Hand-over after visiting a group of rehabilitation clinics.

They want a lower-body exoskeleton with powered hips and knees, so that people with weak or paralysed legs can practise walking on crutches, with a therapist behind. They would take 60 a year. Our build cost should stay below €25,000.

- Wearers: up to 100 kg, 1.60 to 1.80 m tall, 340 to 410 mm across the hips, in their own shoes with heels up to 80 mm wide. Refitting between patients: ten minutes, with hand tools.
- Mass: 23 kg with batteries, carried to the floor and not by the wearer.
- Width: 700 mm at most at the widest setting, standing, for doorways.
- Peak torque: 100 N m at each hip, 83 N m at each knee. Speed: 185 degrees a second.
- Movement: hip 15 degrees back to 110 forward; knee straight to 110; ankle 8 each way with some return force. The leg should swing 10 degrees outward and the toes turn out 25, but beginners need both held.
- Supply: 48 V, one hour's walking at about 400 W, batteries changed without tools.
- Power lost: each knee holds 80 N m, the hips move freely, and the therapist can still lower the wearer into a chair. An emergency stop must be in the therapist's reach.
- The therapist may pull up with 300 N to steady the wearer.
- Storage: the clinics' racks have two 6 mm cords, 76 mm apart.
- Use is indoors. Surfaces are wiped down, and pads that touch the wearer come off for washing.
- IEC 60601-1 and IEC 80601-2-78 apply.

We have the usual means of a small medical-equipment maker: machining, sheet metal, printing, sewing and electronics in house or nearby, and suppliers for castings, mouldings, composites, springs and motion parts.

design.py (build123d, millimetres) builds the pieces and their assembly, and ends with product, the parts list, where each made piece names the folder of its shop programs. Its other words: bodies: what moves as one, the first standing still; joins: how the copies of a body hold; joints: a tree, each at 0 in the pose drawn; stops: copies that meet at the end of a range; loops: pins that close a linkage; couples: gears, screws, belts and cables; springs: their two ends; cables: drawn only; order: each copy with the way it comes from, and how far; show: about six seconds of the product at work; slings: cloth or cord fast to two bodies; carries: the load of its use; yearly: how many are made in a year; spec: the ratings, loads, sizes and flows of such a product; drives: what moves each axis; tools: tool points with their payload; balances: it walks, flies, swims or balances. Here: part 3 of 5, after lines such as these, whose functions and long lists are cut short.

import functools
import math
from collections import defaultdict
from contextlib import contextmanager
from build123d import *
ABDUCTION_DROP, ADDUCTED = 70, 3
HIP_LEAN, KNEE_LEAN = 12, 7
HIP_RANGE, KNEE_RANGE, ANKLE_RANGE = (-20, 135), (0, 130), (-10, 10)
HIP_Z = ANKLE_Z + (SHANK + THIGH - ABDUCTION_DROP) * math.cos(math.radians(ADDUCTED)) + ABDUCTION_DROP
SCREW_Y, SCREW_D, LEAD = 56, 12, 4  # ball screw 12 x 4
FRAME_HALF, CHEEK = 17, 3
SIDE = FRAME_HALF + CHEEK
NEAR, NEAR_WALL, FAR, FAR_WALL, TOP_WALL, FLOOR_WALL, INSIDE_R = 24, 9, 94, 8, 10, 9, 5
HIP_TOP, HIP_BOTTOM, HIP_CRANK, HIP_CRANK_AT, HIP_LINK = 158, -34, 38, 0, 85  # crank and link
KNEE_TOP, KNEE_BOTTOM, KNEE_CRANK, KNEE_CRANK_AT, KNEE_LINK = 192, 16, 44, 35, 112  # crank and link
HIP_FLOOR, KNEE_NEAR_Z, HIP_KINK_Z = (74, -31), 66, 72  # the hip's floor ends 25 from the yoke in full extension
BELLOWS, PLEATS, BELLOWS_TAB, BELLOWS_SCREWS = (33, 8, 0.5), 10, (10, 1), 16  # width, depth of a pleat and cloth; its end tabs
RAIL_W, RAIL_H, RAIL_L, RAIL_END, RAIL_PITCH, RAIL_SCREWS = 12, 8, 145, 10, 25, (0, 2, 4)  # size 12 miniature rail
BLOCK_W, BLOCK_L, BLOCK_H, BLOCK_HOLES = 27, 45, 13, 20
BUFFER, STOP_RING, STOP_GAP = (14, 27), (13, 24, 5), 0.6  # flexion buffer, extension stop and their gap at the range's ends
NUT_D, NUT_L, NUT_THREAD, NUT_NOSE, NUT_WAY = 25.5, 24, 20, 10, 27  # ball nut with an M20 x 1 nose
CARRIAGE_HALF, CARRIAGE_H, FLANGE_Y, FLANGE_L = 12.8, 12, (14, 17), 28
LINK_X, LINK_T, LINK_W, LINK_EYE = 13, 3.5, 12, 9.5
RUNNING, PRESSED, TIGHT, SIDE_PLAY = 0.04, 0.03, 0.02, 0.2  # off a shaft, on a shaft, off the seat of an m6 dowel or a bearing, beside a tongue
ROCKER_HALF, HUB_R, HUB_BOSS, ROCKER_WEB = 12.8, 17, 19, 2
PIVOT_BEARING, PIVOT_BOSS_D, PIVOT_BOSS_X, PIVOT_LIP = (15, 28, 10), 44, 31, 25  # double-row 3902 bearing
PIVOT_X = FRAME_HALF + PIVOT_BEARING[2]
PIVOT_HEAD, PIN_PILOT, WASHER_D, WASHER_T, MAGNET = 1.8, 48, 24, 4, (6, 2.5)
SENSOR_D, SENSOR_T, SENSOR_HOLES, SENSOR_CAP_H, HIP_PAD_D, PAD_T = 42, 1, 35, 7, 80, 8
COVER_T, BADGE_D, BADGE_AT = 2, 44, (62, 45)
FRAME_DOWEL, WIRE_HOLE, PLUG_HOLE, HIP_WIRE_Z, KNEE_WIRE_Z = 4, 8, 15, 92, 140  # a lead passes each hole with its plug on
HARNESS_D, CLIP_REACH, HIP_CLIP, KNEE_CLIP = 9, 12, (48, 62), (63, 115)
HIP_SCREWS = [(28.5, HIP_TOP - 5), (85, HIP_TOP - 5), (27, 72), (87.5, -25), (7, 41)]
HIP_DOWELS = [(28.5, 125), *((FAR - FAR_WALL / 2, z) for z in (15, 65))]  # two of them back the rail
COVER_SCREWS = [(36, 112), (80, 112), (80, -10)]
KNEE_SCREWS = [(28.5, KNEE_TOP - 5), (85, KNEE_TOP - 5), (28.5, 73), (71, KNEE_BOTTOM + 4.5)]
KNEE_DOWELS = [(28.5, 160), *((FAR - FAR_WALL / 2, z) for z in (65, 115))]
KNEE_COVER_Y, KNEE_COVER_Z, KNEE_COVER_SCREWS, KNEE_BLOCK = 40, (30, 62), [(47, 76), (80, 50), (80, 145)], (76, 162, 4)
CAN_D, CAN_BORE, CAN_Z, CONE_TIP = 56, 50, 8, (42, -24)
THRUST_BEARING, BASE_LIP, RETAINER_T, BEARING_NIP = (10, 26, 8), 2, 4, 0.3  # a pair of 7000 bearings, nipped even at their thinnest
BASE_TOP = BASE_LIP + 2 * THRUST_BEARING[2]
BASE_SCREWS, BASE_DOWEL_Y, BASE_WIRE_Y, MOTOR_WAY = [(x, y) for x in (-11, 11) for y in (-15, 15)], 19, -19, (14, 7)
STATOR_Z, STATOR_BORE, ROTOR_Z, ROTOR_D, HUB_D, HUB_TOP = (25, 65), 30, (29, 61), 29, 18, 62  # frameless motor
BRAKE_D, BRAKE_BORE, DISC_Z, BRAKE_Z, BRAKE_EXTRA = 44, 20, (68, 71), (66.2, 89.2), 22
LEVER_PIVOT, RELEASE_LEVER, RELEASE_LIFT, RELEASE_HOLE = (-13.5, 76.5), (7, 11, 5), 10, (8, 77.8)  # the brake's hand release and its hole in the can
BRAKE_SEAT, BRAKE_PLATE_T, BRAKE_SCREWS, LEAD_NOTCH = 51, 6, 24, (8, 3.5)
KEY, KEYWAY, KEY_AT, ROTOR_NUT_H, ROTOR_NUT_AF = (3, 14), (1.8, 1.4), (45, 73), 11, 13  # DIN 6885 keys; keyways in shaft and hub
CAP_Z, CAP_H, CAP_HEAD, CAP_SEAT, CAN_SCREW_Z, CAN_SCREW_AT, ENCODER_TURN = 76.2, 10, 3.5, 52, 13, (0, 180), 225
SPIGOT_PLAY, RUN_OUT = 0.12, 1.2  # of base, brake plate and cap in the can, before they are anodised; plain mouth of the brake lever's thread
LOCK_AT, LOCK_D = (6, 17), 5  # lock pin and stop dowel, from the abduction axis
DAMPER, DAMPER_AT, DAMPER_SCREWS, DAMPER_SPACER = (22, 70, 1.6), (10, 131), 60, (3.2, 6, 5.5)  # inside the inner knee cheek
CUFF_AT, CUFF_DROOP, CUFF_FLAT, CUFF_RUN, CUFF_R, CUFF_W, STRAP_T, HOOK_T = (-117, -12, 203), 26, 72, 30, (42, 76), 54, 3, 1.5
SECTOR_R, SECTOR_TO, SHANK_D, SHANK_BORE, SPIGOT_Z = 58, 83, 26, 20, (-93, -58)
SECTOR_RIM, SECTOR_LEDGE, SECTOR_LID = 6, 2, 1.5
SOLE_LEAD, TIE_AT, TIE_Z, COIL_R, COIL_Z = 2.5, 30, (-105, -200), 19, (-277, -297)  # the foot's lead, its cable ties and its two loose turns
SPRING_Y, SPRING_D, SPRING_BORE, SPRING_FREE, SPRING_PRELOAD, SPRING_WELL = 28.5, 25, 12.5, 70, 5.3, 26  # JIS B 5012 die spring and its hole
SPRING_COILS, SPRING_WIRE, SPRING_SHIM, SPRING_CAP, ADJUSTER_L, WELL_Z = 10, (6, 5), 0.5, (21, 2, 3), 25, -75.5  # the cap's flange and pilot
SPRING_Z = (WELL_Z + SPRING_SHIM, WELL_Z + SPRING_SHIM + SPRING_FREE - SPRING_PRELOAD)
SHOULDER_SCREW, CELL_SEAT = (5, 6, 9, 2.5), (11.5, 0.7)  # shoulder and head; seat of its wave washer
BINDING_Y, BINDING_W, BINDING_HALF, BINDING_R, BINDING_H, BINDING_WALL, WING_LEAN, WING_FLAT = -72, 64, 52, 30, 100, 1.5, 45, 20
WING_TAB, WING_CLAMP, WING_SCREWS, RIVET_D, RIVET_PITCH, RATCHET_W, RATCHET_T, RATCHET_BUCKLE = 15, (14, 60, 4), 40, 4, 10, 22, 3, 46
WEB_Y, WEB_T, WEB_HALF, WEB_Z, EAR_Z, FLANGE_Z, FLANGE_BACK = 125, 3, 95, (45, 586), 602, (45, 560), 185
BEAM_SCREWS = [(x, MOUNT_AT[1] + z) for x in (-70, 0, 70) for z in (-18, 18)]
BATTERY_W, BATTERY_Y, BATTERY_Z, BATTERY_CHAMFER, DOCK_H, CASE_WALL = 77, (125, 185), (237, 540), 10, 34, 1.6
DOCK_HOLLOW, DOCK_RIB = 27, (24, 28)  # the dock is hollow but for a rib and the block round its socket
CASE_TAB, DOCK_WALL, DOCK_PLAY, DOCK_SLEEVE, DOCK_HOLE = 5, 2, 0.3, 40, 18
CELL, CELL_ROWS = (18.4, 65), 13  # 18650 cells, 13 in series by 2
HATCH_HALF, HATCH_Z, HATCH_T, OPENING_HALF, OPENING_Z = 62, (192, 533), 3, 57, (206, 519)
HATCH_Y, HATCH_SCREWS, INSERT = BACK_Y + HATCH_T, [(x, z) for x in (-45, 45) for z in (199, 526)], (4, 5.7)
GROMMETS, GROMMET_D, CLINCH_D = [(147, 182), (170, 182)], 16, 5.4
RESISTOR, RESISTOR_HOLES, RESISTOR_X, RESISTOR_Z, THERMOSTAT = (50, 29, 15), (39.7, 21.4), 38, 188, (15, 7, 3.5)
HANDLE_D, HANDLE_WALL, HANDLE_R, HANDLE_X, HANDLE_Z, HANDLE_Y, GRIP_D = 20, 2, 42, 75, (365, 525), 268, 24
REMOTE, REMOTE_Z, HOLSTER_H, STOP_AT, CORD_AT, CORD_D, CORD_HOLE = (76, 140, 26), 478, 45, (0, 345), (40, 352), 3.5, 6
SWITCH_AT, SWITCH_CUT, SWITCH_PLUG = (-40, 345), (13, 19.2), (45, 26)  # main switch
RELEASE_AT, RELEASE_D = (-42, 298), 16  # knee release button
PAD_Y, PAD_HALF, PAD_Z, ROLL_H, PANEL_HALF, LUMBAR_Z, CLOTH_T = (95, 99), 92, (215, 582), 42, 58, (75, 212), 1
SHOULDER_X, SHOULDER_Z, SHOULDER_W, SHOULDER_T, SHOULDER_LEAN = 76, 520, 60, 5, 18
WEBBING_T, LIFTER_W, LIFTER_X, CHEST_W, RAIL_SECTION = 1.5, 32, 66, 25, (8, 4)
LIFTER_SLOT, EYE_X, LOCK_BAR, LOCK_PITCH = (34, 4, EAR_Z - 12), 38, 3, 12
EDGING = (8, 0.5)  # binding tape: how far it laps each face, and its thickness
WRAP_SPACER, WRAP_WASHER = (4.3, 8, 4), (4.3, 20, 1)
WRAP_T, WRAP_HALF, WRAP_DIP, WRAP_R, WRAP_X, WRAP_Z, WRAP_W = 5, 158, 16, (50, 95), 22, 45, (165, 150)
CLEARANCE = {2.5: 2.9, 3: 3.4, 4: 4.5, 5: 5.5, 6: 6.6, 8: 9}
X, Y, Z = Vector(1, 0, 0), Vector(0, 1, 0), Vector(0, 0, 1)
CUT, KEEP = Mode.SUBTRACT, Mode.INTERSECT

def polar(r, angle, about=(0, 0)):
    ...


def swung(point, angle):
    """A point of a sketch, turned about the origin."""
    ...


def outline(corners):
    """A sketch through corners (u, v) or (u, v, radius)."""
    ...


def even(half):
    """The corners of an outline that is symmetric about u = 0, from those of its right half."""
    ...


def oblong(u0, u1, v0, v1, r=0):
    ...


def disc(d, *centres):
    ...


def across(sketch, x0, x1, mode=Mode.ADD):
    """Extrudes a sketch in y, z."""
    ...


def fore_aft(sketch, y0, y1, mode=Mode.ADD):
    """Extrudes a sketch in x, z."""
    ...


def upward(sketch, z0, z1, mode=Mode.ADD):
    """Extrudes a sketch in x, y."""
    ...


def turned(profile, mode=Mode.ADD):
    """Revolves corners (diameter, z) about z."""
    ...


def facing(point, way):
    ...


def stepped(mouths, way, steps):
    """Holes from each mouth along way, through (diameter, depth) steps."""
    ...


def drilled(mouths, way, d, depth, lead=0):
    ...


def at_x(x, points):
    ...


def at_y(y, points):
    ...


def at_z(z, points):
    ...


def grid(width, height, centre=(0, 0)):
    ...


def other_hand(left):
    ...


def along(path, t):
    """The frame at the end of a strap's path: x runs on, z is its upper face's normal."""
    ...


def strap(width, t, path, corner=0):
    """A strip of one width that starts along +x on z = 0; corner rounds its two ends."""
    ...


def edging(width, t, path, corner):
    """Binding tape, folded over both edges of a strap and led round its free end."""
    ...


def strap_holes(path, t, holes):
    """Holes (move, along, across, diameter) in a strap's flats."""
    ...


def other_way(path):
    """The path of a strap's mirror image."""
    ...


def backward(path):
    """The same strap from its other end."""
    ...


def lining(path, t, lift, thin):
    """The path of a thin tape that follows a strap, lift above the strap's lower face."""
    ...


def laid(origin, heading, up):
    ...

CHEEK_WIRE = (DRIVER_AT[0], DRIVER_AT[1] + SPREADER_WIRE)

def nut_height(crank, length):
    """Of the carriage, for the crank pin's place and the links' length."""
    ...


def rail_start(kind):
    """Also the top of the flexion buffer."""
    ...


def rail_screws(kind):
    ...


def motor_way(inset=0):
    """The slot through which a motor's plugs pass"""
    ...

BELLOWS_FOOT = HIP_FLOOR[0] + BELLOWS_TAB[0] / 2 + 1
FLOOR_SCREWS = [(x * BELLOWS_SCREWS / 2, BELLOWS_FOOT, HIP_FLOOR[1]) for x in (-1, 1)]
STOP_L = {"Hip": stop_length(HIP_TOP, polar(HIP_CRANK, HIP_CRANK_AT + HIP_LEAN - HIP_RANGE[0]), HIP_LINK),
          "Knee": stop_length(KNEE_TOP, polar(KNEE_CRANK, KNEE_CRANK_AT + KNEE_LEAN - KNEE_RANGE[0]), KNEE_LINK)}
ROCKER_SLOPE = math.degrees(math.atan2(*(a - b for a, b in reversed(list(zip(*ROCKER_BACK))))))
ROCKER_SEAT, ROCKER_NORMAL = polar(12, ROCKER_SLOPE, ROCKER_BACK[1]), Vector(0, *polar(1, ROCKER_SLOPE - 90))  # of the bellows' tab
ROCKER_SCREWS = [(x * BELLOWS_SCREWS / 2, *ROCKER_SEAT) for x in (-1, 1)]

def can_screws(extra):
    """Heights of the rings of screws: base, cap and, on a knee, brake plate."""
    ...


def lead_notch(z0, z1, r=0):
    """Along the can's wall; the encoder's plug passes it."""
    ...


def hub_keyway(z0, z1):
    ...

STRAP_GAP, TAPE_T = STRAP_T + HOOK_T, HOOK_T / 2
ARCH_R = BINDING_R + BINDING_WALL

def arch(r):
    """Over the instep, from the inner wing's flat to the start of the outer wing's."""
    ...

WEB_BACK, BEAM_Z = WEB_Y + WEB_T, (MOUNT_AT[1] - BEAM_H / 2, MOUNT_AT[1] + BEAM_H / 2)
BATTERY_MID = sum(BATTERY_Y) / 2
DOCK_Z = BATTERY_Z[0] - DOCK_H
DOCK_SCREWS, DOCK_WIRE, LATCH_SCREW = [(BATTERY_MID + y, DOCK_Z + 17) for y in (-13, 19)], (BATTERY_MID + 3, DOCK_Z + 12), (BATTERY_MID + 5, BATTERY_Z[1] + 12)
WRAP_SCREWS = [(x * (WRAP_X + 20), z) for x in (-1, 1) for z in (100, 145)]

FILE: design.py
def make_handle():
    with BuildPart() as part:
        with BuildLine() as path:
            z0, z1 = HANDLE_Z
            FilletPolyline((0, WEB_BACK, z0), (0, HANDLE_Y, z0), (0, HANDLE_Y, z1), (0, WEB_BACK, z1), radius=HANDLE_R)
        with BuildSketch(Plane((0, WEB_BACK, z0), z_dir=Y)):
            Circle(HANDLE_D / 2)
            Circle(HANDLE_D / 2 - HANDLE_WALL, mode=CUT)
        sweep(path=path.line)
    return part.part


def make_handle_grip():
    z0, z1 = HANDLE_Z[0] + HANDLE_R, HANDLE_Z[1] - HANDLE_R
    with BuildPart() as part:
        upward(disc(GRIP_D), z0, z1)
        upward(disc(HANDLE_D), z0, z1, CUT)
    return part.part


def battery_section(inset=0):
    """Across the pack: x from the frame outward, y about its middle."""
    half, cut = (BATTERY_Y[1] - BATTERY_Y[0]) / 2 - inset, BATTERY_CHAMFER - 0.6 * inset
    end = BATTERY_W - inset
    return outline([(inset, -half, 1), (end - cut, -half, 2), (end, cut - half, 2), (end, half - cut, 2), (end - cut, half, 2), (inset, half, 1)])


CASE_POSTS, PLUG, PLUG_X = [(36, y * 25) for y in (-1, 1)], (16, 8.4), 20


def make_battery_case():
    z0, z1 = BATTERY_Z
    with BuildPart() as part:
        upward(battery_section(), z0 + CASE_WALL, z1)
        chamfer(part.faces().sort_by(Axis.Z)[-1].edges(), 0.8)
        upward(battery_section(CASE_WALL), z0, z1 - CASE_WALL, CUT)
        upward(disc(8, *CASE_POSTS), z0 + CASE_WALL, z0 + 20)
        drilled(at_z(z0 + CASE_WALL, CASE_POSTS), Z, 2.3, 12)
        across(outline(even([(14, z1 - 1), (12, z1 + 20, 5)])), 0, CASE_TAB)
        across(oblong(-7.4, 7.4, LATCH_SCREW[1] - 2.4, LATCH_SCREW[1] + 2.4, 2.3), 0, CASE_TAB, CUT)
    return part.part


def make_battery_lid():
    """Closes the case below; its spigot finds the dock, and holds the plug"""
    z0 = BATTERY_Z[0]
    with BuildPart() as part:
        upward(battery_section(), z0, z0 + CASE_WALL)
        upward(oblong(8, 62, -15, 15, 5), z0 - 6, z0)
        chamfer(part.faces().sort_by(Axis.Z)[0].edges(), 1)
        upward(oblong(PLUG_X - PLUG[1] / 2, PLUG_X + PLUG[1] / 2, -PLUG[0] / 2, PLUG[0] / 2), z0 - 6, z0 + CASE_WALL, CUT)
        drilled(at_z(z0, CASE_POSTS), Z, 3.2, CASE_WALL)
    return part.part


def make_battery_dock_left():
    """Its sleeve keeps the pack upright while the thumb screw is out."""
    z0, z1, top, end = DOCK_Z, BATTERY_Z[0], BATTERY_Z[0] + DOCK_SLEEVE, BATTERY_W + DOCK_WALL + 1
    with BuildPart() as part:
        upward(battery_section(-DOCK_PLAY - DOCK_WALL), z0, top)
        fore_aft(outline([(0, z0), (BATTERY_W - 24, z0, 14), (end, z1 - 6), (end, top), (0, top)]), -40, 40, KEEP)
        across(outline([(WEB_Y - BATTERY_MID, z0), (40, z0), (40, top), (-40, top), (-40, z1), (WEB_Y - BATTERY_MID, z1 - 15)]), 0, end, KEEP)
        upward(battery_section(-DOCK_PLAY), z1, top, CUT)
        upward(oblong(7.7, 62.3, -15.3, 15.3, 5), z1 - 6.3, z1, CUT)
        fore_aft(outline([(DOCK_RIB[1], z0 + 3), (BATTERY_W - 27, z0 + 3, 10), (68, z1 - 12), (68, z1), (DOCK_RIB[1], z1)]), -DOCK_HOLLOW, DOCK_HOLLOW, CUT)
        for way in (1, -1):
            upward(oblong(5, DOCK_RIB[0], way * 14, way * DOCK_HOLLOW, 2), z0 + 3, z1, CUT)
        upward(oblong(PLUG_X - PLUG[1] / 2, PLUG_X + PLUG[1] / 2, -PLUG[0] / 2, PLUG[0] / 2), z0 + 6, z1, CUT)
        drilled(at_z(z1, CASE_POSTS), -Z, 7, 3)
        drilled([(0, DOCK_WIRE[0] - BATTERY_MID, DOCK_WIRE[1])], X, DOCK_HOLE, PLUG_X)
        stepped([(0, y - BATTERY_MID, z) for y, z in DOCK_SCREWS], X, [(CLEARANCE[4], 0), (CLEARANCE[4], 5), (8, 5), (8, end)])
    return part.part


def make_battery_dock_right():
    return other_hand(make_battery_dock_left())


REMOTE_SCREWS, SCREEN, KEYPAD = [(-14, 9), (14, 9), (0, REMOTE[1] - 9)], (52, 36, 92), (52, 40, 42)


def remote_outline(inset=0):
    w, l, _ = REMOTE
    return outline(even([(w / 2 - inset, inset, 8 - inset), (w / 2 - inset, l - inset, w / 2 - 2 - inset)]))


def make_remote_case():
    t = REMOTE[2] - 2.5
    with BuildPart() as part:
        upward(remote_outline(), 0, t)
        fillet(part.faces().sort_by(Axis.Z)[0].edges(), 4)
        upward(remote_outline(2.5), 2.5, t, CUT)
        upward(disc(8, *REMOTE_SCREWS), 1, t)
        drilled(at_z(t, REMOTE_SCREWS), -Z, 2.3, 12)
        drilled([(0, 0, REMOTE[2] / 2)], Y, CORD_HOLE, 3)
    return part.part


def make_remote_lid():
    with BuildPart() as part:
        upward(remote_outline(), 0, 2.5)
        upward(remote_outline(2.8) - remote_outline(4.5) - disc(13.5, *REMOTE_SCREWS), -2, 0)
        chamfer(part.faces().sort_by(Axis.Z)[-1].edges(), 1)
        w, h, at = SCREEN
        upward(oblong(-w / 2, w / 2, at - h / 2, at + h / 2, 1), 0, 2.5, CUT)
        stepped(at_z(2.5, REMOTE_SCREWS), -Z, [(6, 0), (6, 1.5), (3.2, 1.5), (3.2, 2.5)])
        upward(oblong(-6, 6, KEYPAD[2] - 1.5, KEYPAD[2] + 1.5, 1), 0, 2.5, CUT)
    return part.part


# ======================================================================== Harness
def cushions(lobes, inset):
    """Quilted lobes (x0, x1, z0, z1, height, edge radius) that stand on z = 0; x runs across the back and y up it."""
    with BuildPart(mode=Mode.PRIVATE) as part:
        for x0, x1, y0, y1, high, r in lobes:
            with BuildPart() as lobe:
                upward(oblong(x0 + inset, x1 - inset, y0 + inset, y1 - inset, r + 3 - inset), 0, high - inset)
                fillet(lobe.faces().sort_by(Axis.Z)[-1].edges(), r - inset)
    return part.part


BOLSTER_H, PANEL_H = (WEB_Y - y for y in PAD_Y)
BACK_LOBES = [(-PANEL_HALF - 14, PANEL_HALF + 14, PAD_Z[0] + 2, PAD_Z[1] - ROLL_H + 14, PANEL_H, 10), (-PAD_HALF + 4, PAD_HALF - 4, PAD_Z[1] - ROLL_H, PAD_Z[1], BOLSTER_H - 1, 10),
              (PANEL_HALF - 2, PAD_HALF, PAD_Z[0], PAD_Z[1] - ROLL_H + 12, BOLSTER_H, 10), (-PAD_HALF, 2 - PANEL_HALF, PAD_Z[0], PAD_Z[1] - ROLL_H + 12, BOLSTER_H, 10)]
PAD_BINDING = [("on", 4), ("bend", -90, BACK_LOBES[1][5]), ("on", 4)]  # over the top roll, between the shoulder straps
LUMBAR_LOBES = [(-39, 39, *LUMBAR_Z, 42, 21)]
LUMBAR_X, CORE_T, CROWN_T, CROWN_INSET = 63, 25, 15, 13


def cushion_cover(lobes):
    with BuildPart() as part:
        add(cushions(lobes, 0))
        add(cushions(lobes, CLOTH_T), mode=CUT)
    return part.part


def make_back_pad_cover():
    return cushion_cover(BACK_LOBES)


def make_back_pad_foam():
    with BuildPart() as part:
        upward(oblong(5 - PAD_HALF, PAD_HALF - 5, PAD_Z[0] + 6, PAD_Z[1] - 2, 12), 0, PANEL_H - CLOTH_T)
    return part.part


def make_bolster_foam():
    """Laid on the back pad's foam; fills its side and top rolls"""
    out, inner, top = PAD_HALF - 8, PANEL_HALF + 5, PAD_Z[1] - 9
    with BuildPart() as part:
        upward(outline(even([(inner, top - 25, 8), (inner, PAD_Z[0] + 10, 5), (out, PAD_Z[0] + 10, 5), (out, top, 12)])), 0, BOLSTER_H - PANEL_H - 1)
    return part.part


def make_lumbar_cover():
    return cushion_cover(LUMBAR_LOBES)


def make_lumbar_foam():
    x0, x1, y0, y1, _, r = LUMBAR_LOBES[0]
    with BuildPart() as part:
        upward(oblong(x0 + CLOTH_T, x1 - CLOTH_T, y0 + CLOTH_T, y1 - CLOTH_T, r + 3 - CLOTH_T), 0, CORE_T)
        upward(disc(WRAP_WASHER[1] + 2, *[(way * (LUMBAR_X - x), z) for way in (1, -1) for x, z in WRAP_SCREWS if x > 0]), 0, CORE_T, CUT)
    return part.part


def make_lumbar_crown():
    """The second layer, which fills the cover's dome"""
    x0, x1, y0, y1, _, r = LUMBAR_LOBES[0]
    with BuildPart() as part:
        upward(oblong(x0 + CROWN_INSET, x1 - CROWN_INSET, y0 + CROWN_INSET, y1 - CROWN_INSET, r + 3 - CROWN_INSET), 0, CROWN_T)
    return part.part


def make_seat_flap():
    with BuildPart() as part:
        upward(outline(even([(70, -55, 20), (100, 0, 20), (100, LUMBAR_Z[0] - 2, 8)])), 0, WRAP_T)
    return part.part


WRAP_FRONT, WRAP_GAP, WRAP_HOOKS = 2 * (WRAP_HALF - WRAP_T - WRAP_R[1]), WRAP_T + HOOK_T, 100

def wrap_path(layer):
    """From the frame round one side, across the front and on round the other; layer 1 closes over layer 0. They let out to a girth of 1150."""
    back, lap = WRAP_HALF - WRAP_X - WRAP_R[0] - WRAP_T, ("bend", 45, WRAP_R[1] + WRAP_GAP) if layer else ("bend", 90, WRAP_R[1] - WRAP_GAP)
    side = [("on", back), ("bend", 90, WRAP_R[0]), ("on", 6), ("veer", -WRAP_DIP, WRAP_W[layer] / 2 + 5), ("on", 8 + layer * WRAP_GAP), ("bend", 90, WRAP_R[1])]
    return [*side, ("on", WRAP_FRONT), lap, ("on", 17)]


def wrap_holes(layer):
    middle, way = WRAP_Z + WRAP_W[layer] / 2, 1 - 2 * layer
    return [(0, x - WRAP_X, way * (z - middle), d) for d, points in ((WRAP_SPACER[1], WRAP_SCREWS), (12, BEAM_SCREWS)) for x, z in points if x > 0]


WRAPS = [wrap_path(0), other_way(wrap_path(1))]
# The hooks on the right wrap's tip lie wholly on the left wrap's field of loops for girths from 815 to 1150
WRAP_LOOPS, WRAP_TIP = lining(WRAPS[0][5:], WRAP_T, -TAPE_T, TAPE_T), lining(WRAPS[1][7:], WRAP_T, WRAP_T, TAPE_T)
WRAP_AT = [laid((way * WRAP_X, WEB_Y, WRAP_Z + w / 2), X * way, -Y) for way, w in zip((1, -1), WRAP_W)]


def wrap(layer):
    with BuildPart() as part:
        strap(WRAP_W[layer], WRAP_T, WRAPS[layer], 16)
        strap_holes(WRAPS[layer], WRAP_T, wrap_holes(layer))
    return part.part


def make_wrap_left():
    return wrap(0)


def make_wrap_right():
    return wrap(1)


WRAP_BARE = 20  # degrees of the first bend that lie before the battery docks, unbound


def make_wrap_binding(layer):
    return edging(WRAP_W[layer], WRAP_T, [("bend", 90 - WRAP_BARE, WRAP_R[0]), *WRAPS[layer][2:]], 16)


SHOULDER = [("on", 25), ("bend", 180 - SHOULDER_LEAN, 11), ("on", 14), ("veer", -28, 50), ("on", 28), ("veer", 25, 130), ("on", 130), ("veer", -30, 250), ("on", 64)]
CHEST_RAIL = [("on", 6), *SHOULDER[5:7], ("veer", SHOULDER[7][1] + 3, SHOULDER[7][2]), ("on", 8)]
shoulder_at = lambda way: laid((way * SHOULDER_X, PAD_Y[0], SHOULDER_Z), Z, -Y)
FRONT = laid(Vector(0, *tuple((shoulder_at(1) * along(SHOULDER[:2], SHOULDER_T)).position)[1:]), Z.rotate(Axis.X, 180 - SHOULDER_LEAN), (-Y).rotate(Axis.X, -SHOULDER_LEAN))  # the straps' outer face: x runs down it, y to the left


def shoulder_strap(path):
    with BuildPart() as part:
        strap(SHOULDER_W, SHOULDER_T, path, 14)
    return part.part


def make_shoulder_strap_left():
    return shoulder_strap(SHOULDER)


def make_shoulder_strap_right():
    return shoulder_strap(other_way(SHOULDER))


def make_shoulder_binding(path):
    """From where the strap leaves the back pad."""
    return edging(SHOULDER_W, SHOULDER_T, path[1:], 14)


def make_chest_rail():
    """The piping along which the chest strap is set."""
    with BuildPart() as part:
        strap(*RAIL_SECTION, CHEST_RAIL, 2)
    return part.part


EYE = [("bend", 215, LOCK_BAR / 2 + 0.1), ("on", 3.4), ("bend", -35, 2)]  # webbing round a bar, and back onto itself
HEM = [("bend", 193, WEBBING_T), ("on", 12)]  # a free end, folded back
LIFTER_TAB, LOWER_TAB = ([("on", length), *EYE, ("on", length - 8)] for length in (44, 28))
lifter_at = lambda way: FRONT * Pos(-6, way * LIFTER_X, 0) * Rot(0, 0, 180)  # the middle bar of its ladder lock


def lifter_path():
    """From its ladder lock back over the frame's ear, forward through the slot, and sewn to itself."""
    end = lambda path: lifter_at(1) * along(path, WEBBING_T)
    closing = lambda miss: ("on", 100 * miss(("on", 0)) / (miss(("on", 0)) - miss(("on", 100))))
    dip, rise = 55, 60
    path, over, under = [("on", 30), ("bend", -dip, 15)], ("bend", SHOULDER_LEAN + dip - 180, 3), ("bend", 90 + rise - dip - SHOULDER_LEAN, 3)
    span = Plane(end(path))
    path += [closing(lambda run: end([*path, run, over]).position.Y - WEB_BACK), over]
    path += [("on", end(path).position.Z - LIFTER_SLOT[2] - LIFTER_SLOT[1] / 2), ("bend", -90, WEBBING_T), ("on", WEB_T), ("bend", -rise, 3)]
    return [*path, closing(lambda run: span.to_local_coords(end([*path, run, under]).position).Z + 0.2), under, ("on", 24)]


LIFTER_TAILS = {1: backward([*EYE, ("on", 20), ("bend", -180, 5), ("on", 14)]), -1: backward([*EYE, ("on", 20), ("bend", -180, 5), ("on", 6), ("veer", 18, 60), ("on", 95), *HEM])}
LIFTERS = {way: tail + lifter_path() for way, tail in LIFTER_TAILS.items()}
PATCH_W, PATCH_STEP = 34, [("bend", 40, 2), ("on", 3.1), ("bend", -40, 2)]
PATCH = [("on", 5), *PATCH_STEP, ("on", LIFTER_W), *backward(PATCH_STEP), ("on", 5)]


def make_lifter_strap_left():
    return webbing(LIFTER_W, LIFTERS[1])


def make_lifter_strap_right():
    return webbing(LIFTER_W, LIFTERS[-1])


def make_lifter_tab():
    return webbing(LIFTER_W, LIFTER_TAB)


def make_tab_patch():
    """Sewn across a shoulder strap, over the tab of its upper ladder lock."""
    return webbing(PATCH_W, PATCH)


CHEST_AT, CHEST_HALF, BUCKLE_Y, BUCKLE = 250, 124, 30, (56, 32, 9)
CHEST_LONG, CHEST_SHORT = [("on", CHEST_HALF + BUCKLE_Y - 18)], [("on", CHEST_HALF - BUCKLE_Y - 18)]
CHEST_TAIL = [("on", 8), ("veer", 76, 20), ("on", 10), ("bend", 26, 60), ("on", 120), ("bend", -50, 40), ("on", 45), *HEM]
LOWER_LOCK, LOWER_TAIL = 22, backward([*EYE, ("on", 45)])
LOWER_STRAP = [*LOWER_TAIL, ("on", LOWER_LOCK), ("bend", -132, 6), ("on", 85)]


def webbing(width, path):
    with BuildPart() as part:
        strap(width, WEBBING_T, path, 2)
    return part.part


def make_chest_strap_long():
    return webbing(CHEST_W, CHEST_LONG)


def make_chest_strap_short():
    return webbing(CHEST_W, CHEST_SHORT)


def make_chest_tail():
    return webbing(CHEST_W, CHEST_TAIL)


def make_lower_tab():
    return webbing(CHEST_W, LOWER_TAB)


def make_lower_strap():
    """From its free end through the ladder lock on the shoulder strap, and back to the wrap."""
    return webbing(CHEST_W, LOWER_STRAP)


RING_WIRE, RING_W = LOCK_BAR, 33
RING_TAB = [("on", 16), *EYE, ("on", 8)]


def make_ring_tab():
    return webbing(RING_W - RING_WIRE - 1, RING_TAB)


# ======================================================================== Bought parts
def socket_screw(m, length, head, key, socket):
    """head: corners (diameter, z) from the shank to the top; socket: the floor of the hexagon."""
    tip = min(0.12 * m, 0.6)
    with BuildPart() as part:
        turned([(0, -length), (m - 2 * tip, -length), (m, tip - length), *head, (0, head[-1][1])])
        with BuildSketch(Plane.XY.offset(socket)):
            RegularPolygon(key / 2, 6, major_radius=False)
        extrude(amount=m * 2, mode=CUT)
    return part.part


def make_cap_screw(m, length):
    d, key = {2.5: (4.5, 2), 3: (5.5, 2.5), 4: (7, 3), 5: (8.5, 4), 6: (10, 5), 8: (13, 6)}[m]
    return socket_screw(m, length, [(m, 0), (d, 0), (d, 0.9 * m), (d - 0.2 * m, m)], key, 0.45 * m)


def make_flat_screw(m, length):
    return socket_screw(m, length, [(m, -0.62 * m), (2.24 * m, 0)], {3: 2, 4: 2.5, 6: 4}[m], -0.44 * m)


def make_button_screw(m, length):
    d, key = {2.5: (4.7, 1.5), 3: (5.7, 2), 4: (7.6, 2.5), 5: (9.5, 3), 6: (10.5, 4), 8: (14, 5)}[m]
    return socket_screw(m, length, [(m, 0), (d, 0), (d, 0.2 * m, 0.1 * m), (0.75 * d, 0.44 * m, 0.5 * m), (0.45 * d, 0.55 * m)], key, 0.2 * m)


def make_thrust_screw():
    """Its flattened ball stays flat on an ankle spring; turning the pair sets the neutral angle"""
    with BuildPart() as part:
        add(socket_screw(8, ADJUSTER_L - 1.5, [(8, 0)], 4, -4.5))
        turned([(0, -ADJUSTER_L), (4.5, -ADJUSTER_L), (5.5, 1.5 - ADJUSTER_L), (0, 1.5 - ADJUSTER_L)])
    return part.part


def make_ankle_spring():
    """Two on arms of 28.5 give 9.9 N m a degree, and 99 at the stops, where they are 14.6 % short of free (16 % is rated for a million strokes).
    A softer grade of the same size suits a lighter wearer"""
    length, (w, t) = SPRING_Z[1] - SPRING_Z[0], SPRING_WIRE
    r, pitch = (SPRING_D - w) / 2, (length - t / 2) / SPRING_COILS
    with BuildPart() as part:
        with BuildLine() as coil:
            Helix(pitch, (SPRING_COILS + 2) * pitch, r, (0, 0, -pitch))
        sweep(Plane.XZ * Pos(r, -pitch) * oblong(-w / 2, w / 2, -t / 2, t / 2), coil.line, is_frenet=True)
        upward(disc(2 * SPRING_D), 0, length, KEEP)
    return part.part


def make_shoulder_screw():
    d, length, head, h = SHOULDER_SCREW
    return socket_screw(4, length + 4.5, [(4, -length), (d, -length), (d, 0), (head, 0), (head, h)], 2.5, 0.5)


def make_tapping_screw(d, length):
    with BuildPart() as part:
        turned([(0, -length), (0.2 * d, -length), (d, 0.8 * d - length), (d, 0), (1.9 * d, 0), (1.9 * d, 0.48 * d), (1.25 * d, 0.83 * d), (0, 0.83 * d)])
        for w, l in ((0.12 * d, 0.5 * d), (0.5 * d, 0.12 * d)):
            upward(oblong(-w, w, -l, l), 0.4 * d, d, CUT)
    return part.part


def make_thumb_screw():
    with BuildPart() as part:
        turned([(0, -10), (3.2, -10), (4, -9.6), (4, 0), (9, 0), (9, 3), (15, 3, 0.5), (15, 7, 0.5), (0, 7)])
    return part.part


def make_dowel(d, length):
    c = min(0.1 * d, 0.5)
    with BuildPart() as part:
        turned([(0, 0), (d - 2 * c, 0), (d, c), (d, length - c), (d - 2 * c, length), (0, length)])
    return part.part


def make_ring(bore, d, length):
    with BuildPart() as part:
        turned([(bore, 0), (d, 0), (d, length), (bore, length)])
    return part.part


def make_thin_nut():
    with BuildPart() as part:
        with BuildSketch():
            RegularPolygon(6.5, 6, major_radius=False)
        extrude(amount=4)
        turned([(8, 0), (13, 0), (15.1, 0.6), (15.1, 3.4), (13, 4), (8, 4)], KEEP)
    return part.part


def make_clinch_nut():
    with BuildPart() as part:
        turned([(4, -0.9), (CLINCH_D, -0.9), (CLINCH_D, 0), (7.9, 0), (7.9, 2), (4, 2)])
    return part.part


def make_rivet():
    grip = BINDING_WALL + RATCHET_T
    head = [(RIVET_D, 0), (7, 0), (7, 0.3), (4.6, 2.4, 3), (0, 2.4)]
    with BuildPart() as part:
        turned(head + [(c[0], -grip - c[1], *c[2:]) for c in reversed(head)])
    return part.part


def make_insert():
    d, length = INSERT
    with BuildPart() as part:
        turned([(3, -length), (d, -length), (d, 0), (3, 0)])
    return part.part


def make_flanged_bush(bore, d, flange, t, length):
    with BuildPart() as part:
        turned([(bore, t - length), (d, t - length), (d, 0), (flange, 0), (flange, t), (bore, t)])
    return part.part


def make_buffer():
    d, length = BUFFER
    with BuildPart() as part:
        across(disc(d) & oblong(-d, d, -d, 0), -length / 2, length / 2)
    return part.part


def make_bellows():
    """Between the hip's cheeks, from the rocker to the frame's floor; it keeps fingers from links and screw. Full flexion draws it out to 145"""
    (width, depth, cloth), (tab, t), slope = BELLOWS, BELLOWS_TAB, ROCKER_SLOPE + HIP_LEAN
    seats = [Pos(swung(ROCKER_SEAT, HIP_LEAN)) * Rot(0, 0, slope), Pos(BELLOWS_FOOT, HIP_FLOOR[1])]
    start, end = ((seat * Pos(way * (tab - t) / 2, -t / 2)).position for seat, way in zip(seats, (1, -1)))
    first, last = start + (2, -3), end + (-8, 2)
    across_ = (last - first).normalized().rotate(Axis.Z, 90) * depth / 2
    folds = [start, *(first + (last - first) * k / (2 * PLEATS) - across_ * (-1) ** k for k in range(2 * PLEATS + 1)), end]
    with BuildPart() as part:
        with BuildSketch(Plane.YZ):
            add([seat * oblong(-tab / 2, tab / 2, -t, 0) for seat in seats])
            for a, b in zip(folds, folds[1:]):
                SlotCenterPoint((a + b) / 2, b, cloth)
        extrude(amount=width / 2, both=True)
        for seat in seats:
            drilled([(x * BELLOWS_SCREWS / 2, *tuple(seat.position)[:2]) for x in (-1, 1)], Vector(0, *polar(1, seat.orientation.Z - 90)), CLEARANCE[3], t)
    return part.part


def make_way_sleeve():
    with BuildPart() as part:
        upward(motor_way() - motor_way(0.5), 0, TOP_WALL + BASE_TOP)
    return part.part


def key_outline():
    w, l = KEY
    return oblong(-w / 2, w / 2, -l / 2, l / 2, w / 2)


def make_key():
    floor = THRUST_BEARING[0] / 2 - KEYWAY[0]
    with BuildPart() as part:
        across(key_outline(), floor, floor + KEY[0])
    return part.part


def make_tape(width, t, path):
    with BuildPart() as part:
        strap(width, t, path, 3)
    return part.part


def make_magnet():
    return make_dowel(*MAGNET)


def make_ball_screw(length, extra):
    top, d = HUB_TOP + extra - 1, THRUST_BEARING[0]
    with BuildPart() as part:
        turned([(0, -length), (SCREW_D - 2, -length), (SCREW_D, 1 - length), (SCREW_D, BASE_LIP), (d, BASE_LIP), (d, top), (6, top), (6, top + 8), (5, top + 8.5), (0, top + 8.5)])
        for z in KEY_AT[:1 + bool(extra)]:
            across(Pos(0, z) * key_outline(), d / 2 - KEYWAY[0], d, CUT)
    return part.part


def make_ball_nut():
    face, bore = CARRIAGE_H / 2, SCREW_D + 0.06
    with BuildPart() as part:
        turned([(bore, face - NUT_NOSE), (NUT_THREAD, face - NUT_NOSE), (NUT_THREAD, face), (NUT_D, face), (NUT_D, face + NUT_L - 1), (NUT_D - 2, face + NUT_L), (bore, face + NUT_L)])
    return part.part


def rail_section(play=0):
    w, h = RAIL_W / 2 + play, RAIL_H + play
    return outline(even([(w, 0), (w, -4), (w - 1.2, -5), (w, -6), (w, -h)]))


def make_rail():
    with BuildPart() as part:
        upward(rail_section(), 0, RAIL_L)
        drilled([(0, 0, RAIL_END + k * RAIL_PITCH) for k in range(6)], -Y, 4, RAIL_H)
    return part.part


def make_rail_block():
    with BuildPart() as part:
        upward(oblong(-BLOCK_W / 2, BLOCK_W / 2, -BLOCK_H, -3, 0.5), -BLOCK_L / 2, BLOCK_L / 2)
        upward(rail_section(0.04), -BLOCK_L / 2, BLOCK_L / 2, CUT)
        drilled(at_y(-BLOCK_H, grid(BLOCK_HOLES, BLOCK_HOLES)), Y, 3, 4)
    return part.part


def make_stator():
    (z0, z1), d = STATOR_Z, CAN_BORE - 0.05
    with BuildPart() as part:
        turned([(STATOR_BORE, z0), (d, z0), (d, z1 - 5), (d - 8, z1 - 5), (d - 8, z1, 2), (STATOR_BORE + 2, z1, 2), (STATOR_BORE + 2, z1 - 5), (STATOR_BORE, z1 - 5)])
        lead_notch(z0, z1)
    return part.part


def make_brake():
    """Magnet body, armature and end plate are spaced and screwed together by its maker, so no size of the can sets its air gap"""
    (y, z), (w, _, t) = LEVER_PIVOT, RELEASE_LEVER
    roof = z + t / 2 / math.cos(math.radians(RELEASE_LIFT)) + (BRAKE_D / 2 + y) * math.tan(math.radians(RELEASE_LIFT))
    with BuildPart() as part:
        upward(disc(BRAKE_D) - disc(BRAKE_BORE), *BRAKE_Z)
        upward(disc(BRAKE_D - 5), DISC_Z[0] - 0.1, DISC_Z[1] + 0.1, CUT)
        upward(oblong(-w / 2 - 0.1, w / 2 + 0.1, -BRAKE_D, y + t / 2 + 0.05), z - t / 2 - 0.05, roof + 0.05, CUT)
        across(disc(2, LEVER_PIVOT), -w, w)
        drilled(at_z(BRAKE_Z[1], grid(BRAKE_SCREWS, BRAKE_SCREWS)), -Z, 3, 6)
    return part.part


def make_brake_hub():
    """The friction discs float along its splines, which aren't drawn"""
    with BuildPart() as part:
        upward(disc(BRAKE_BORE - 4), HUB_TOP, HUB_TOP + BRAKE_EXTRA)
        upward(disc(BRAKE_D - 6), *DISC_Z)
        drilled([(0, 0, HUB_TOP)], Z, THRUST_BEARING[0], BRAKE_EXTRA)
        hub_keyway(HUB_TOP, HUB_TOP + BRAKE_EXTRA)
    return part.part


def make_brake_lever():
    (y, z), (w, l, t) = LEVER_PIVOT, RELEASE_LEVER
    with BuildPart() as part:
        across(Pos(LEVER_PIVOT) * outline([(-l, -t / 2), (t / 2, -t / 2, t / 2), (t / 2, t / 2, t / 2), (-l, t / 2)]), -w / 2, w / 2)
        drilled([(w / 2, y, z)], -X, 2.05, w)
        stepped([(0, y - l, z)], Y, [(3.1, 0), (3.1, RUN_OUT), (3, RUN_OUT), (3, 7)])
    return part.part


def make_lock_pin():
    d, length = LOCK_D - RUNNING, 51
    with BuildPart() as part:
        turned([(0, -length), (d - 1, -length), (d, 1 - length), (d, 0), (9, 0), (9, 19), (5, 19), (5, 22, 1), (0, 22)])
        fore_aft(oblong(-19, 19, 11, 18, 3.4), -5, 5)
    return part.part


def make_block(w, l, h, r=0):
    with BuildPart() as part:
        upward(oblong(-w / 2, w / 2, -l / 2, l / 2, r), 0, h)
    return part.part


def make_cell_pack():
    d, length = CELL
    pitch, end = d + 0.6, length + 1.5
    with BuildPart() as part:
        across(disc(d, *[(y * pitch / 2, (k + 0.5) * pitch) for y in (-1, 1) for k in range(CELL_ROWS)]), 1.5, end)
        for x in (0, end):
            across(oblong(-pitch, pitch, -8, CELL_ROWS * pitch, 4), x, x + 1.5)
        upward(oblong(1, end, -pitch + 3, pitch - 3), -7, -3)
    return part.part


def make_stop_button():
    with BuildPart() as part:
        turned([(0, -34), (22, -34), (22, 0), (30, 0), (30, 6), (16, 8), (16, 12), (38, 12), (38, 20, 5), (0, 23)])
    return part.part


def make_release_button():
    with BuildPart() as part:
        turned([(0, -24), (RELEASE_D, -24), (RELEASE_D, 0), (21, 0), (21, 4), (14, 4), (14, 1), (0, 1)])
    return part.part


def make_resistor():
    """Two in parallel take the 430 W that the drives can give back, since the packs' ideal diodes pass none of it"""
    (l, w, h), (u, v) = RESISTOR, RESISTOR_HOLES
    with BuildPart() as part:
        upward(oblong(-l / 2, l / 2, -w / 2, w / 2, 1), 0, 3)
        across(outline(even([(7, 3), (7, h, 5)])), -l / 2, l / 2)
        across(disc(3, (0, h / 2)), -l / 2 - 9, l / 2 + 9)
        drilled([(way * u / 2, -way * v / 2, 0) for way in (1, -1)], Z, CLEARANCE[3], 3)
    return part.part


def make_grommet(bore, hole):
    lip = hole + 3
    with BuildPart() as part:
        turned([(bore, 1.5), (lip, 1.5, 1), (lip, 0), (hole, 0), (hole, -WEB_T), (lip - 1.5, -WEB_T), (hole, -WEB_T - 1.5), (bore, -WEB_T - 1.5)])
    return part.part


def make_main_switch():
    w, l = (size / 2 - 0.1 for size in SWITCH_CUT)
    with BuildPart() as part:
        fore_aft(outline(even([(w, -14), (w, -HATCH_T - 3), (w + 0.6, -HATCH_T), (w, -HATCH_T), (w, 0)])), -l, l)
        upward(oblong(-7.5, 7.5, -10.5, 10.5, 1), 0, 2)
        across(outline([(-7, 2), (7, 2), (7, 6, 0.5), (0, 3.5, 8), (-7, 3, 0.5)]), -5, 5)
    return part.part


def make_cable_clip():
    """Its screw stands at the origin; the cable runs along y."""
    r = HARNESS_D / 2 + 1
    with BuildPart() as part:
        fore_aft(disc(2 * r, (CLIP_REACH, r)), -5, 5)
        upward(outline([(-5, -5, 4), (CLIP_REACH, -5), (CLIP_REACH, 5), (-5, 5, 4)]), 0, 2)
        fore_aft(disc(HARNESS_D, (CLIP_REACH, r)), -5, 5, CUT)
        drilled([(0, 0, 0)], Z, CLEARANCE[3], 2)
    return part.part


def make_cable_tie():
    """Round the shank tube and the foot's lead, which lies at +x."""
    r, lead = SHANK_D / 2, (SHANK_D + SOLE_LEAD) / 2
    with BuildPart() as part:
        for grow, mode in ((1, Mode.ADD), (0, CUT)):
            with BuildSketch(Plane.XY.offset(-1.8)):
                Circle(r + grow)
                with Locations((lead, 0)):
                    Circle(SOLE_LEAD / 2 + grow)
                make_hull()
            extrude(amount=3.6, mode=mode)
        upward(oblong(-2.5, 2.5, r + 0.3, r + 5, 1), -3, 3)
    return part.part


def make_display():
    w, h, _ = SCREEN
    with BuildPart() as part:
        upward(oblong(-w / 2 - 4, w / 2 + 4, -h / 2 - 4, h / 2 + 4, 2), -8, 0)
        upward(oblong(-w / 2 + 0.3, w / 2 - 0.3, -h / 2 + 0.3, h / 2 - 0.3, 1), 0, 2)
    return part.part


def make_keypad():
    with BuildPart() as part:
        upward(oblong(-KEYPAD[0] / 2, KEYPAD[0] / 2, -KEYPAD[1] / 2, KEYPAD[1] / 2, 4), 0, 0.4)
        upward(disc(11, *grid(30, 20)), 0.4, 0.9)
    return part.part


def make_ladder_lock(width):
    """A tab holds its rear bar; the strap runs round the middle bar, at the origin, and back under the lip."""
    w, bar_z, h = width / 2 + 4, WEBBING_T + EYE[0][2], 6.5
    with BuildPart() as part:
        upward(oblong(-LOCK_PITCH - 4, 18, -w, w, 3), EDGING[1], h)
        upward(oblong(-LOCK_PITCH - 4, 18, 3.5 - w, w - 3.5), 0, h, CUT)
        fore_aft(disc(LOCK_BAR, (0, bar_z), (-LOCK_PITCH, bar_z)), 1 - w, w - 1)
        fore_aft(oblong(9, 18, bar_z + 0.2, h, 1), 3 - w, w - 3)
    return part.part


def make_rail_slider():
    """Clips over a chest rail, which runs along x; the chest strap's end lies in it."""
    (w, h), half = RAIL_SECTION, CHEST_W / 2
    with BuildPart() as part:
        upward(oblong(-half - 3, half + 3, -w - 2, w + 2, 3), 0, h + WEBBING_T + 2)
        upward(oblong(-CHEST_W, CHEST_W, -w + 1, w - 1), 0, h, CUT)
        upward(oblong(-half - 0.2, half + 0.2, -CHEST_W, CHEST_W), h, h + WEBBING_T, CUT)
    return part.part


def make_chest_buckle():
    """Its two halves are drawn shut, as one piece"""
    l, w, h = BUCKLE
    with BuildPart() as part:
        upward(oblong(-l / 2, l / 2, -w / 2, w / 2, 4), 0, h)
        chamfer(part.faces().sort_by(Axis.Z)[-1].edges(), 1.5)
        for way in (1, -1):
            upward(oblong(way * (l / 2 - 8), way * (l / 2 - 4), -13, 13), 0, h, CUT)
            upward(disc(14, (2, way * (w / 2 + 3))), 0, h, CUT)
    return part.part


def make_d_ring():
    r = RING_W / 2
    with BuildPart() as part:
        path = outline([(0, r, 3), (r + 15, r, r - 0.5), (r + 15, -r, r - 0.5), (0, -r, 3)]).face().outer_wire()
        with BuildSketch(path ^ 0):
            Circle(RING_WIRE / 2)
        sweep(path=path)
    return part.part


RATCHET = [*arch(ARCH_R), ("on", RATCHET_BUCKLE), ("bend", WING_LEAN + 15, 15), ("on", 34)]


def make_ratchet_strap():
    """Toothed strap from the inner wing, through the buckle on the outer wing; the two are drawn shut, as one piece"""
    t, buckle, tail = RATCHET_T, along(RATCHET[:4], RATCHET_T), along(RATCHET[:6], RATCHET_T)
    with BuildPart() as part:
        strap(RATCHET_W, t, RATCHET, 6)
        with BuildPart(mode=Mode.PRIVATE) as body:
            fore_aft(outline([(0.5, 0.5), (RATCHET_BUCKLE - 2, 0.5), (RATCHET_BUCKLE, 14, 3), (18, 16, 8), (0.5, 8, 3)]), -15, 15)
            upward(oblong(WING_FLAT / 2 - 4.5, WING_FLAT / 2 + 4.5, -10, 10, 4), t, 18, CUT)
        with BuildPart(mode=Mode.PRIVATE) as teeth:
            for k in range(7):
                upward(oblong(1 + 4 * k, 3 + 4 * k, -8, 8), t - 1, t + 1)
        add([buckle * body.part, tail * teeth.part])
        strap_holes(RATCHET, t, [(move, WING_FLAT / 2, y * RIVET_PITCH / 2, RIVET_D + 0.2) for move in (0, 4) for y in (-1, 1)])
    return part.part


# ======================================================================== Putting it together
places, bodies, joins, order = defaultdict(list), defaultdict(list, torso=[]), [], []
joints, stops, loops, couples, drives, springs, slings, cables = [], [], [], [], [], [], [], []
benches = [order]
TORSO = Pos(0, 0, HIP_Z)
SETTINGS = ("hip width", "hip abduction", "hip rotation", "thigh length")
PEAK = {"Hip": 100, "Knee": 83}  # N m
SWING, STRIKE, STANCE, PUSH, SEATED = (36, 62), (22, 8), (0, 3), (-14, 10), (85, 90)  # hip and knee angles


def point(frame, *local):
    return [round(v, 3) for v in (frame * Pos(*local or (0, 0, 0))).position]


def direction(frame, way):
    return [round(v, 6) for v in (frame * Pos(way)).position - frame.position]


def copy(piece, body, place):
    places[piece].append(place)
    bodies[body].append(name := f"{piece}-{len(places[piece])}")
    return name


def step(copies, frame, way, travel, **more):
    benches[-1].append({"put": copies, "from": direction(frame, way), "travel": travel, **more})


def put(piece, body, place, way=Z, travel=120, onto=None, how=None, **more):
    """One copy, brought in from way (in its own frame), and joined onto another."""
    name = copy(piece, body, place)
    step([name], place, way, travel, **more)
    if onto:
        joins.append([name, onto, how])
    return name


def drive_in(piece, body, frame, mouths, way, travel=70, onto=None, how="press"):
    """A row of screws or pins whose heads face way."""
    names = [copy(piece, body, frame * facing(mouth, way)) for mouth in mouths]
    step(names, frame, way, travel)
    joins.extend([name, onto, how] for name in names if onto)
    return names


def laced(piece, body, place, *sewn):
    """A strap that is led into its place by hand and sewn on."""
    name = copy(piece, body, place)
    benches[-1].append({"put": [name], "in_place": "threaded"})
    joins.extend([name, other, "sew"] for other in sewn)
    return name


def adjuster(lock, place, band, tab, loop):
    """A ladder lock in the loop of a tab that is sewn to a shoulder strap."""
    name = put(lock, "torso", place, Z, 20)
    joins.append([name, held := laced(tab, "torso", place * Pos(-LOCK_PITCH - loop[0][1], 0, 0), band), "sew"])
    return name, held


@contextmanager
def aside(name, frame, way, travel):
    """Built on a bench of its own, then brought in from way."""
    benches.append([])
    yield
    order.insert(sum("group" in s for s in order), {"group": name, "steps": benches.pop()})
    step(["@" + name], frame, way, travel)


def joint(name, kind, on, moves, frame, axis, span=None, at=(0, 0, 0), between=(), **more):
    joints.append({"name": name, "type": kind, "on": on, "moves": moves, "at": point(frame, *at), "axis": direction(frame, axis), **({"range": list(span)} if span else {}), **more})
    stops.extend({"joint": name, "at": end, "between": pair} for end, pair in zip(span or (), between) if pair)


def bearing(kind, frame, way, fixed, turning, travel=40):
    rings = [copy(f"{kind} outer ring", fixed, frame), copy(f"{kind} inner ring", turning, frame)]
    step(rings, frame, way, travel)
    return rings[0]


def hand(way):
    return "left" if way > 0 else "right"


def seated(side, free=None):
    """The pose in which a leg is adjusted, one setting at a time. Released, abduction and rotation also move in walking"""
    return {f"{side} {name}": 0 for name in SETTINGS if name != free} | {side + " hip": SEATED[0], side + " knee": SEATED[1]}


def motor(kind, name, base, housing, frame, screw):
    """Base, thrust bearings, rotor, can with stator, brake, cap and encoder, on top of a frame."""
    rotor, extra = name + " rotor", BRAKE_EXTRA * (kind == "Knee")
    put("Dowel 4x12", housing, base * Pos(0, BASE_DOWEL_Y, -7), Z, 30, frame, "press")
    with aside(name + " motor base", base, Z, 130):
        seat = put("Motor base", housing, base)
        collar = put(kind + " stop", housing, base, -Z, 50, seat, "glue")
        put("Stop ring", housing, base * Pos(0, 0, -STOP_L[kind] - STOP_RING[2]), -Z, 40, collar, "glue")
    put("Way sleeve", housing, base * Pos(0, BASE_WIRE_Y, -TOP_WALL), Z, 40, seat, "press")
    for k in range(2):
        bearing("Thrust bearing", base * Pos(0, 0, BASE_LIP + k * THRUST_BEARING[2]), Z, housing, rotor, 110)
    put("Bearing retainer", housing, base * Pos(0, 0, BASE_TOP))
    drive_in("Countersunk screw M4x30", housing, base, at_z(BASE_TOP + RETAINER_T, BASE_SCREWS), Z, 110)
    put("Key", rotor, base * Pos(0, 0, KEY_AT[0]), X, 20, screw, "press")
    with aside(name + " rotor", base, Z, 110):
        hub = put("Rotor hub", rotor, base)
        magnets = put("Motor rotor", rotor, base * Pos(0, 0, ROTOR_Z[0]), Z, 50, hub, "glue")
    if extra:
        put("Key", rotor, base * Pos(0, 0, KEY_AT[1]), X, 20, screw, "press")
    with aside(name + " can", base, Z, 110):
        can = put(kind + " can", housing, base)
        stator = put("Motor stator", housing, base, Z, 100, can, "glue")
    if extra:
        brake, lever = copy("Knee brake", housing, base), copy("Knee brake lever", name + " release", base)
        step([brake, copy("Knee brake hub", rotor, base), lever], base, Z, 60)
        put("Brake plate", housing, base * Pos(0, 0, BRAKE_Z[1]), Z, 40)
        drive_in("Countersunk screw M3x10", housing, base, at_z(BRAKE_Z[1] + BRAKE_PLATE_T, grid(BRAKE_SCREWS, BRAKE_SCREWS)), Z, 40)
        put("Release handle", name + " release", base * facing((0, LEVER_PIVOT[0] - RELEASE_LEVER[1], LEVER_PIVOT[1]), -Y), Z, 20)
        joint(name + " release", "hinge", housing, name + " release", base, -X, (0, RELEASE_LIFT), (0, *LEVER_PIVOT), [[lever, brake]] * 2, holds_by="hand")
    with aside(name + " rotor nut", base, Z, 50):
        nut = put("Rotor nut", rotor, base * Pos(0, 0, HUB_TOP + extra))
        put("Sensor magnet", rotor, base * Pos(0, 0, HUB_TOP + extra + ROTOR_NUT_H - MAGNET[1]), Z, 20, nut, "glue")
    joins.append([nut, screw, "glue"])  # threadlocker
    with aside(name + " cap", base, Z, 30):
        put("Motor cap", housing, base * Pos(0, 0, CAP_Z + extra))
        board = base * Pos(0, 0, CAP_Z + extra - SENSOR_T) * Rot(0, 0, ENCODER_TURN)
        put("Encoder board", housing, board, -Z, 20)
        drive_in("Button screw M2.5x5", housing, board, [(x * SENSOR_HOLES / 2, 0, 0) for x in (-1, 1)], -Z, 20)
    for way in (X, -X):
        drive_in("Countersunk screw M3x8", housing, base, [way * (CAN_D / 2) + Z * z for z in can_screws(extra)], way, 30)
    return stator, magnets


def damper_seat(out):
    """The damper board's underside, in a knee drive; on either leg its relay lies away from the leads' hole in the frame."""
    return laid((out * (DAMPER_SPACER[2] - FRAME_HALF), *DAMPER_AT), Y, X * out)

def drive(kind, way, pivot, frame_at, out, housing, limb):
    """A whole drive. pivot: the moving limb's frame; frame_at: the housing's; out: the housing's outboard sign along its x."""
    name = f"{hand(way)} {kind.lower()}"
    nut, links, rotor = name + " nut", name + " links", name + " rotor"
    top, length, crank, screws, dowels = {
        "Hip": (HIP_TOP, HIP_LINK, polar(HIP_CRANK, HIP_CRANK_AT + HIP_LEAN), HIP_SCREWS, HIP_DOWELS),
        "Knee": (KNEE_TOP, KNEE_LINK, polar(KNEE_CRANK, KNEE_CRANK_AT + KNEE_LEAN), KNEE_SCREWS, KNEE_DOWELS)}[kind]
    height = nut_height(crank, length)
    slide, base, back = frame_at * Pos(0, SCREW_Y, height), frame_at * Pos(0, SCREW_Y, top), FAR - FAR_WALL

    frame = put(kind + " frame", housing, frame_at)
    drive_in("Sleeve 15x9", housing, frame_at, [(0, NEAR + NEAR_WALL, HIP_WIRE_Z if kind == "Hip" else KNEE_WIRE_Z)], -Y, 20, frame)
    put("Buffer", housing, frame_at * Pos(0, back - BUFFER[0] / 2, rail_start(kind)), X, 40, frame, "glue")
    with aside(name + " guide", frame_at, X, 50):
        step([copy("Guide rail", housing, frame_at * Pos(0, back, rail_start(kind))), copy("Guide block", nut, frame_at * Pos(0, back, height))], frame_at, Z, 50)
        carriage = put("Carriage", nut, slide, -Y, 40)
        drive_in("Cap screw M3x6", nut, slide, at_y(FLANGE_Y[0], grid(BLOCK_HOLES, BLOCK_HOLES)), -Y, 40)
    drive_in("Countersunk screw M4x14", housing, frame_at, rail_screws(kind), Y, 30)
    screw, ball_nut = copy(kind + " ball screw", rotor, base), copy(kind + " ball nut", nut, slide)
    step([screw, ball_nut], base, Z, 190)
    joins.append([ball_nut, carriage, "glue"])  # threadlocker
    drive_in("Dowel 4x40", housing, frame_at, at_x(-SIDE, dowels), X, 60, frame)

    def fit_cheek(side):
        with aside(f"{name} {'outer' if side == out else 'inner'} cheek", frame_at, X * side, 40):
            plate = put(f"{kind} cheek {hand(side)}", housing, frame_at)
            joins.append([bearing("Pivot bearing", frame_at * facing((side * FRAME_HALF, 0, 0), X * side), -Z, housing, limb), plate, "press"])
            if kind == "Knee":
                drive_in("Sleeve 15x3", housing, frame_at, [(side * FRAME_HALF, *CHEEK_WIRE)], X * side, 20, plate)
            if kind == "Knee" and side != out:
                seat, holes = frame_at * damper_seat(out), [(0, y * DAMPER_SCREWS / 2) for y in (-1, 1)]
                drive_in("Damper spacer", housing, seat, at_z(-DAMPER_SPACER[2], holes), Z, 20)
                put("Damper board", housing, seat, Z, 20)
                drive_in("Cap screw M3x10", housing, seat, at_z(DAMPER[2], holes), Z, 20)
        drive_in("Countersunk screw M4x12", housing, frame_at, at_x(side * SIDE, screws), X * side, 30)

    def fit_link(side):
        eye = frame_at * laid((side * LINK_X, SCREW_Y, height), Vector(0, crank[0] - SCREW_Y, crank[1] - height), X * side)
        with aside(f"{name} link {side}", eye, Z, 30):
            bar = put(kind + " link", links, eye, Z, 20, crank_pin, "press")
            put("Link bush", links, eye, Z, 20, bar, "press")

    with aside(name + " rocker", frame_at, X * out, 80):
        rocker = put(kind + " rocker", limb, pivot)
        put("Bush 10x12x25", limb, frame_at * facing((-12.5, *crank), X), Z, 40, rocker, "press")
        if kind == "Hip":
            put("Bush 10x12x25", limb, pivot * facing((0, -12.5, -ABDUCTION_DROP), Y), Z, 40, rocker, "press")
        else:
            for side in (1, -1):
                put("Sector lid", limb, pivot * laid((side * (ROCKER_HALF - SECTOR_LID / 2) - SECTOR_LID / 2, 0, 0), Y, X), Z * side, 20, rocker, "glue")
        crank_pin = put("Crank pin", links, frame_at * facing((0, *crank), X), Z, 50)
    for side in (1, -1):
        fit_link(side)
    if kind == "Hip":
        slings.append([put("Hip bellows", limb, frame_at, X * out, 60), housing, limb])
        drive_in("Button screw M3x6", housing, frame_at, [Vector(mouth) - Z * BELLOWS_TAB[1] for mouth in FLOOR_SCREWS], -Z, 20)
        drive_in("Button screw M3x6", limb, pivot, [Vector(mouth) + ROCKER_NORMAL * BELLOWS_TAB[1] for mouth in ROCKER_SCREWS], ROCKER_NORMAL, 20)
    for side in (-out, out):
        fit_cheek(side)
    axle = frame_at * laid((0, 0, 0), Z, X * out)
    with aside(name + " pivot pin", axle, -Z, 70):
        pin = put("Pivot pin", limb, axle)
        put("Sensor magnet", limb, axle * Pos(0, 0, -PIVOT_X - PIVOT_HEAD), -Z, 20, pin, "glue")
    put("Pivot washer", limb, axle * Pos(0, 0, PIVOT_X), Z, 20)
    put("Countersunk screw M6x16", limb, axle * Pos(0, 0, PIVOT_X + WASHER_T), Z, 30)
    sensor = frame_at * laid((-out * PIVOT_BOSS_X, 0, 0), Z * out, X * -out)
    put("Encoder board", housing, sensor, Z, 20)
    cap = put(kind + " cap", housing, sensor, Z, 20)
    drive_in("Cap screw M2.5x8", housing, sensor, [(x * SENSOR_HOLES / 2, 0, SENSOR_CAP_H - 3) for x in (-1, 1)], Z, 20)
    if kind == "Hip":
        put("Hip pad", housing, sensor * Pos(0, 0, SENSOR_CAP_H), Z, 20, cap, "glue")
    put(f"{kind} cover {hand(way)}", housing, frame_at, X * out, 60)
    drive_in("Button screw M3x5", housing, frame_at, at_x(out * (SIDE + COVER_T), COVER_SCREWS if kind == "Hip" else KNEE_COVER_SCREWS), X * out, 30)
    stator, magnets = motor(kind, name, base, housing, frame, screw)
    clip = frame_at * (laid((-out * SIDE, *HIP_CLIP), Z, X * -out) if kind == "Hip" else laid((out * SIDE, *KNEE_CLIP), -Y, X * out))
    put("Cable clip", housing, clip, Z, 20)
    put("Button screw M3x5", housing, clip * Pos(0, 0, 2), Z, 20)

    joint(name, "hinge", housing, limb, frame_at, -X, HIP_RANGE if kind == "Hip" else KNEE_RANGE)
    joint(nut, "slide", housing, nut, slide, Z)
    joint(links, "hinge", nut, links, slide, X)
    joint(rotor, "hinge", housing, rotor, base, Z)
    loops.append({"between": [links, limb], "at": point(frame_at, 0, *crank), "axis": direction(frame_at, X)})
    couples.append({"follows": rotor, "drive": nut, "ratio": -360 / LEAD, "between": [screw, ball_nut], "unit": True})
    # The linkage's arm runs from 26 to 46 mm: these torques hold from -5 to 135 degrees at a hip and from 15 to 90 at a knee,
    # and the drivers limit them so; at the far ends both give 27 N m rated and 84 peak
    drives.append({"joint": name, "by": [stator, magnets], "rated": 35, "peak": PEAK[kind], "speed": 185, "brake": kind == "Knee"})
    return rocker
